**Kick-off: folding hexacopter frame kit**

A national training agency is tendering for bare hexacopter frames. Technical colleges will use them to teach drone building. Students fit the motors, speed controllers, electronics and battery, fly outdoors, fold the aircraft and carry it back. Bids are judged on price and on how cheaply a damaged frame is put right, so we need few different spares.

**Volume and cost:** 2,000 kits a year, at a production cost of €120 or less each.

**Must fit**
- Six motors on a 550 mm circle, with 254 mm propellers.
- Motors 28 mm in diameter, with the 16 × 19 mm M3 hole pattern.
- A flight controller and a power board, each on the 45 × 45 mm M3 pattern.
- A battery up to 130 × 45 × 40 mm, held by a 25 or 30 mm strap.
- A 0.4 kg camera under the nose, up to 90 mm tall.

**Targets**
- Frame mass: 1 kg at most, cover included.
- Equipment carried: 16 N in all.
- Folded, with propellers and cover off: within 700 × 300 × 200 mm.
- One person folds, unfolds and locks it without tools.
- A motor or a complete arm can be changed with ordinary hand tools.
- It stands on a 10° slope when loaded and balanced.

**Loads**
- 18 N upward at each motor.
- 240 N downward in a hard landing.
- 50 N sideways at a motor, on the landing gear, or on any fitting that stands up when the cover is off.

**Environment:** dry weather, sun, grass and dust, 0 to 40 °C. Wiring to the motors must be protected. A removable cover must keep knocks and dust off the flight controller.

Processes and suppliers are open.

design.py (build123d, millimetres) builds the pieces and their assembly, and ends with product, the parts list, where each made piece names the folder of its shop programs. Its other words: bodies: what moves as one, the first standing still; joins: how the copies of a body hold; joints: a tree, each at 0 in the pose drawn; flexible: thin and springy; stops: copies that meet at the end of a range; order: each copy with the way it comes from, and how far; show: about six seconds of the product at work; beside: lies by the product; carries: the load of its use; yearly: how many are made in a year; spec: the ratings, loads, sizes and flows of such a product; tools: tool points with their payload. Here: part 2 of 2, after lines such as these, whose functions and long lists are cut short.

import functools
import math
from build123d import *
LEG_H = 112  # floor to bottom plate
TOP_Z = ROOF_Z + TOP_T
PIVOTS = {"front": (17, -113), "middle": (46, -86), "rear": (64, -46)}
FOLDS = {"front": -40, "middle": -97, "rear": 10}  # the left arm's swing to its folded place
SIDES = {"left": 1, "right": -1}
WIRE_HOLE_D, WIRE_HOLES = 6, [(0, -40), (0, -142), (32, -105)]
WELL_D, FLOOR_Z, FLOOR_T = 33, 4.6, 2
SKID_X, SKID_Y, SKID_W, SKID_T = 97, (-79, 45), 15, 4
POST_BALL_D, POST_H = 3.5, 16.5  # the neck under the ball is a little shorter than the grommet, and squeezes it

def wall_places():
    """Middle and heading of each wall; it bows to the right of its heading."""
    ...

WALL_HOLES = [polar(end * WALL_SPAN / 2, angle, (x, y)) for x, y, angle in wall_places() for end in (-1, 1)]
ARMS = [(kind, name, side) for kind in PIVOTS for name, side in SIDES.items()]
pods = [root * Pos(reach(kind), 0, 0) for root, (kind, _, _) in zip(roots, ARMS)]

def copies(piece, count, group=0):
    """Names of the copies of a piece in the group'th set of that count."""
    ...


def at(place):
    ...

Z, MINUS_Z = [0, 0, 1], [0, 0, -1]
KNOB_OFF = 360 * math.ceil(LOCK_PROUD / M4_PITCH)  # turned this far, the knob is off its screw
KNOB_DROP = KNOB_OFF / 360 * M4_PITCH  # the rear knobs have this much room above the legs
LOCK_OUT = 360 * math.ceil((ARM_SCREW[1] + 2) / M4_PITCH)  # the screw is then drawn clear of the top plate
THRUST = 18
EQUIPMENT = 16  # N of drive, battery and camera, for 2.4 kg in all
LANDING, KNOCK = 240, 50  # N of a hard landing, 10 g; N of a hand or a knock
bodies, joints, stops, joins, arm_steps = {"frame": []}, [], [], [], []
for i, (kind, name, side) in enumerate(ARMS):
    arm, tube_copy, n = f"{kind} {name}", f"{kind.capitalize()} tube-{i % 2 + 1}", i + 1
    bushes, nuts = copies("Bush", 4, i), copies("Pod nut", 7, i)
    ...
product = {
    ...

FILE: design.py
    "order": [
        {"put": ["Bottom plate-1"]},
        *[step for k in range(len(wall_places())) for step in ({"put": [f"Bay wall-{k + 1}"], "from": Z, "travel": 30},
                                                               {"put": copies("Wall screw", 2, k), "from": MINUS_Z, "travel": 20})],
        *[step for k, name in enumerate(SIDES) for step in ({"put": [f"{name.capitalize()} leg-1"], "from": MINUS_Z, "travel": 30},
                                                            {"put": copies("Leg screw", 2, k), "from": MINUS_Z, "travel": 15},
                                                            {"put": copies("Leg nut", 2, k), "from": Z, "travel": 40})],
        {"put": ["Top plate-1"], "from": Z, "travel": 30},
        {"put": copies("Wall screw", len(WALL_HOLES), 1), "from": Z, "travel": 20},
        {"put": copies("Controller screw", 2), "from": MINUS_Z, "travel": 30},
        {"put": copies("Leg nut", 2, 2), "from": Z, "travel": 30},
        *arm_steps,
        {"put": copies("Pivot washer", 4), "from": MINUS_Z, "travel": 20},
        {"put": copies("Pivot nut", 4), "from": MINUS_Z, "travel": 20},
        {"put": copies("Thumb knob", 4), "from": MINUS_Z, "travel": 20},
        *[{"put": [knob_copy], "path": [[0, 0, -KNOB_DROP], [40 * side, 0, 0]]}  # in over the leg, then up its screw
          for knob_copy, side in zip(copies("Thumb knob", 2, 2), SIDES.values())],
        {"group": "canopy", "steps": [{"put": ["Canopy-1"]}, {"put": copies("Grommet", 2), "from": Z, "travel": 10},
                                      {"put": copies("Foam pad", 2), "from": MINUS_Z, "travel": 20}]},
        {"put": ["@canopy"], "from": Z, "travel": 60},
    ],
    "show": [
        {"move": {f"{kind} {name} {joint}": KNOB_OFF for kind, name, _ in ARMS for joint in ("knob", "lock")}, "seconds": 0.8},
        {"move": {f"{kind} {name} lock": LOCK_OUT for kind, name, _ in ARMS}, "seconds": 0.5},
        {"move": {f"{kind} {name} fold": FOLDS[kind] for kind, name, _ in ARMS}, "seconds": 2},
        {"move": {f"{kind} {name} fold": 0 for kind, name, _ in ARMS}, "seconds": 2},
        {"move": {f"{kind} {name} lock": KNOB_OFF for kind, name, _ in ARMS}, "seconds": 0.5},
        {"move": {f"{kind} {name} {joint}": 0 for kind, name, _ in ARMS for joint in ("knob", "lock")}, "seconds": 0.8},
    ],
    "tools": [{"on": "Bottom plate-1", "at": [*WIRE_HOLES[1], LEG_H], "payload_kg": 0.4}],  # a camera under the nose
    "carries": [{"on": ["Top plate-1"], "newtons": EQUIPMENT}],
    "spec": {"grams": 800,
             "loads": [{"on": "Upper pod shell-5", "newtons": THRUST, "way": Z, "at": at(pods[4] * Pos(0, 0, FLOOR_Z))},  # the longest arm
                       {"on": "Top plate-1", "newtons": LANDING, "way": MINUS_Z},
                       {"on": "Left leg-1", "newtons": KNOCK, "way": [1, 0, 0], "at": [SKID_X, sum(SKID_Y) / 2, SKID_T / 2]},  # a landing with drift
                       {"on": "Canopy post-1", "newtons": KNOCK, "way": [1, 0, 0], "at": [*PIVOTS["rear"], TOP_Z + POST_H - POST_BALL_D / 2]},
                       {"joint": "rear left fold", "newtons": KNOCK}]},
}
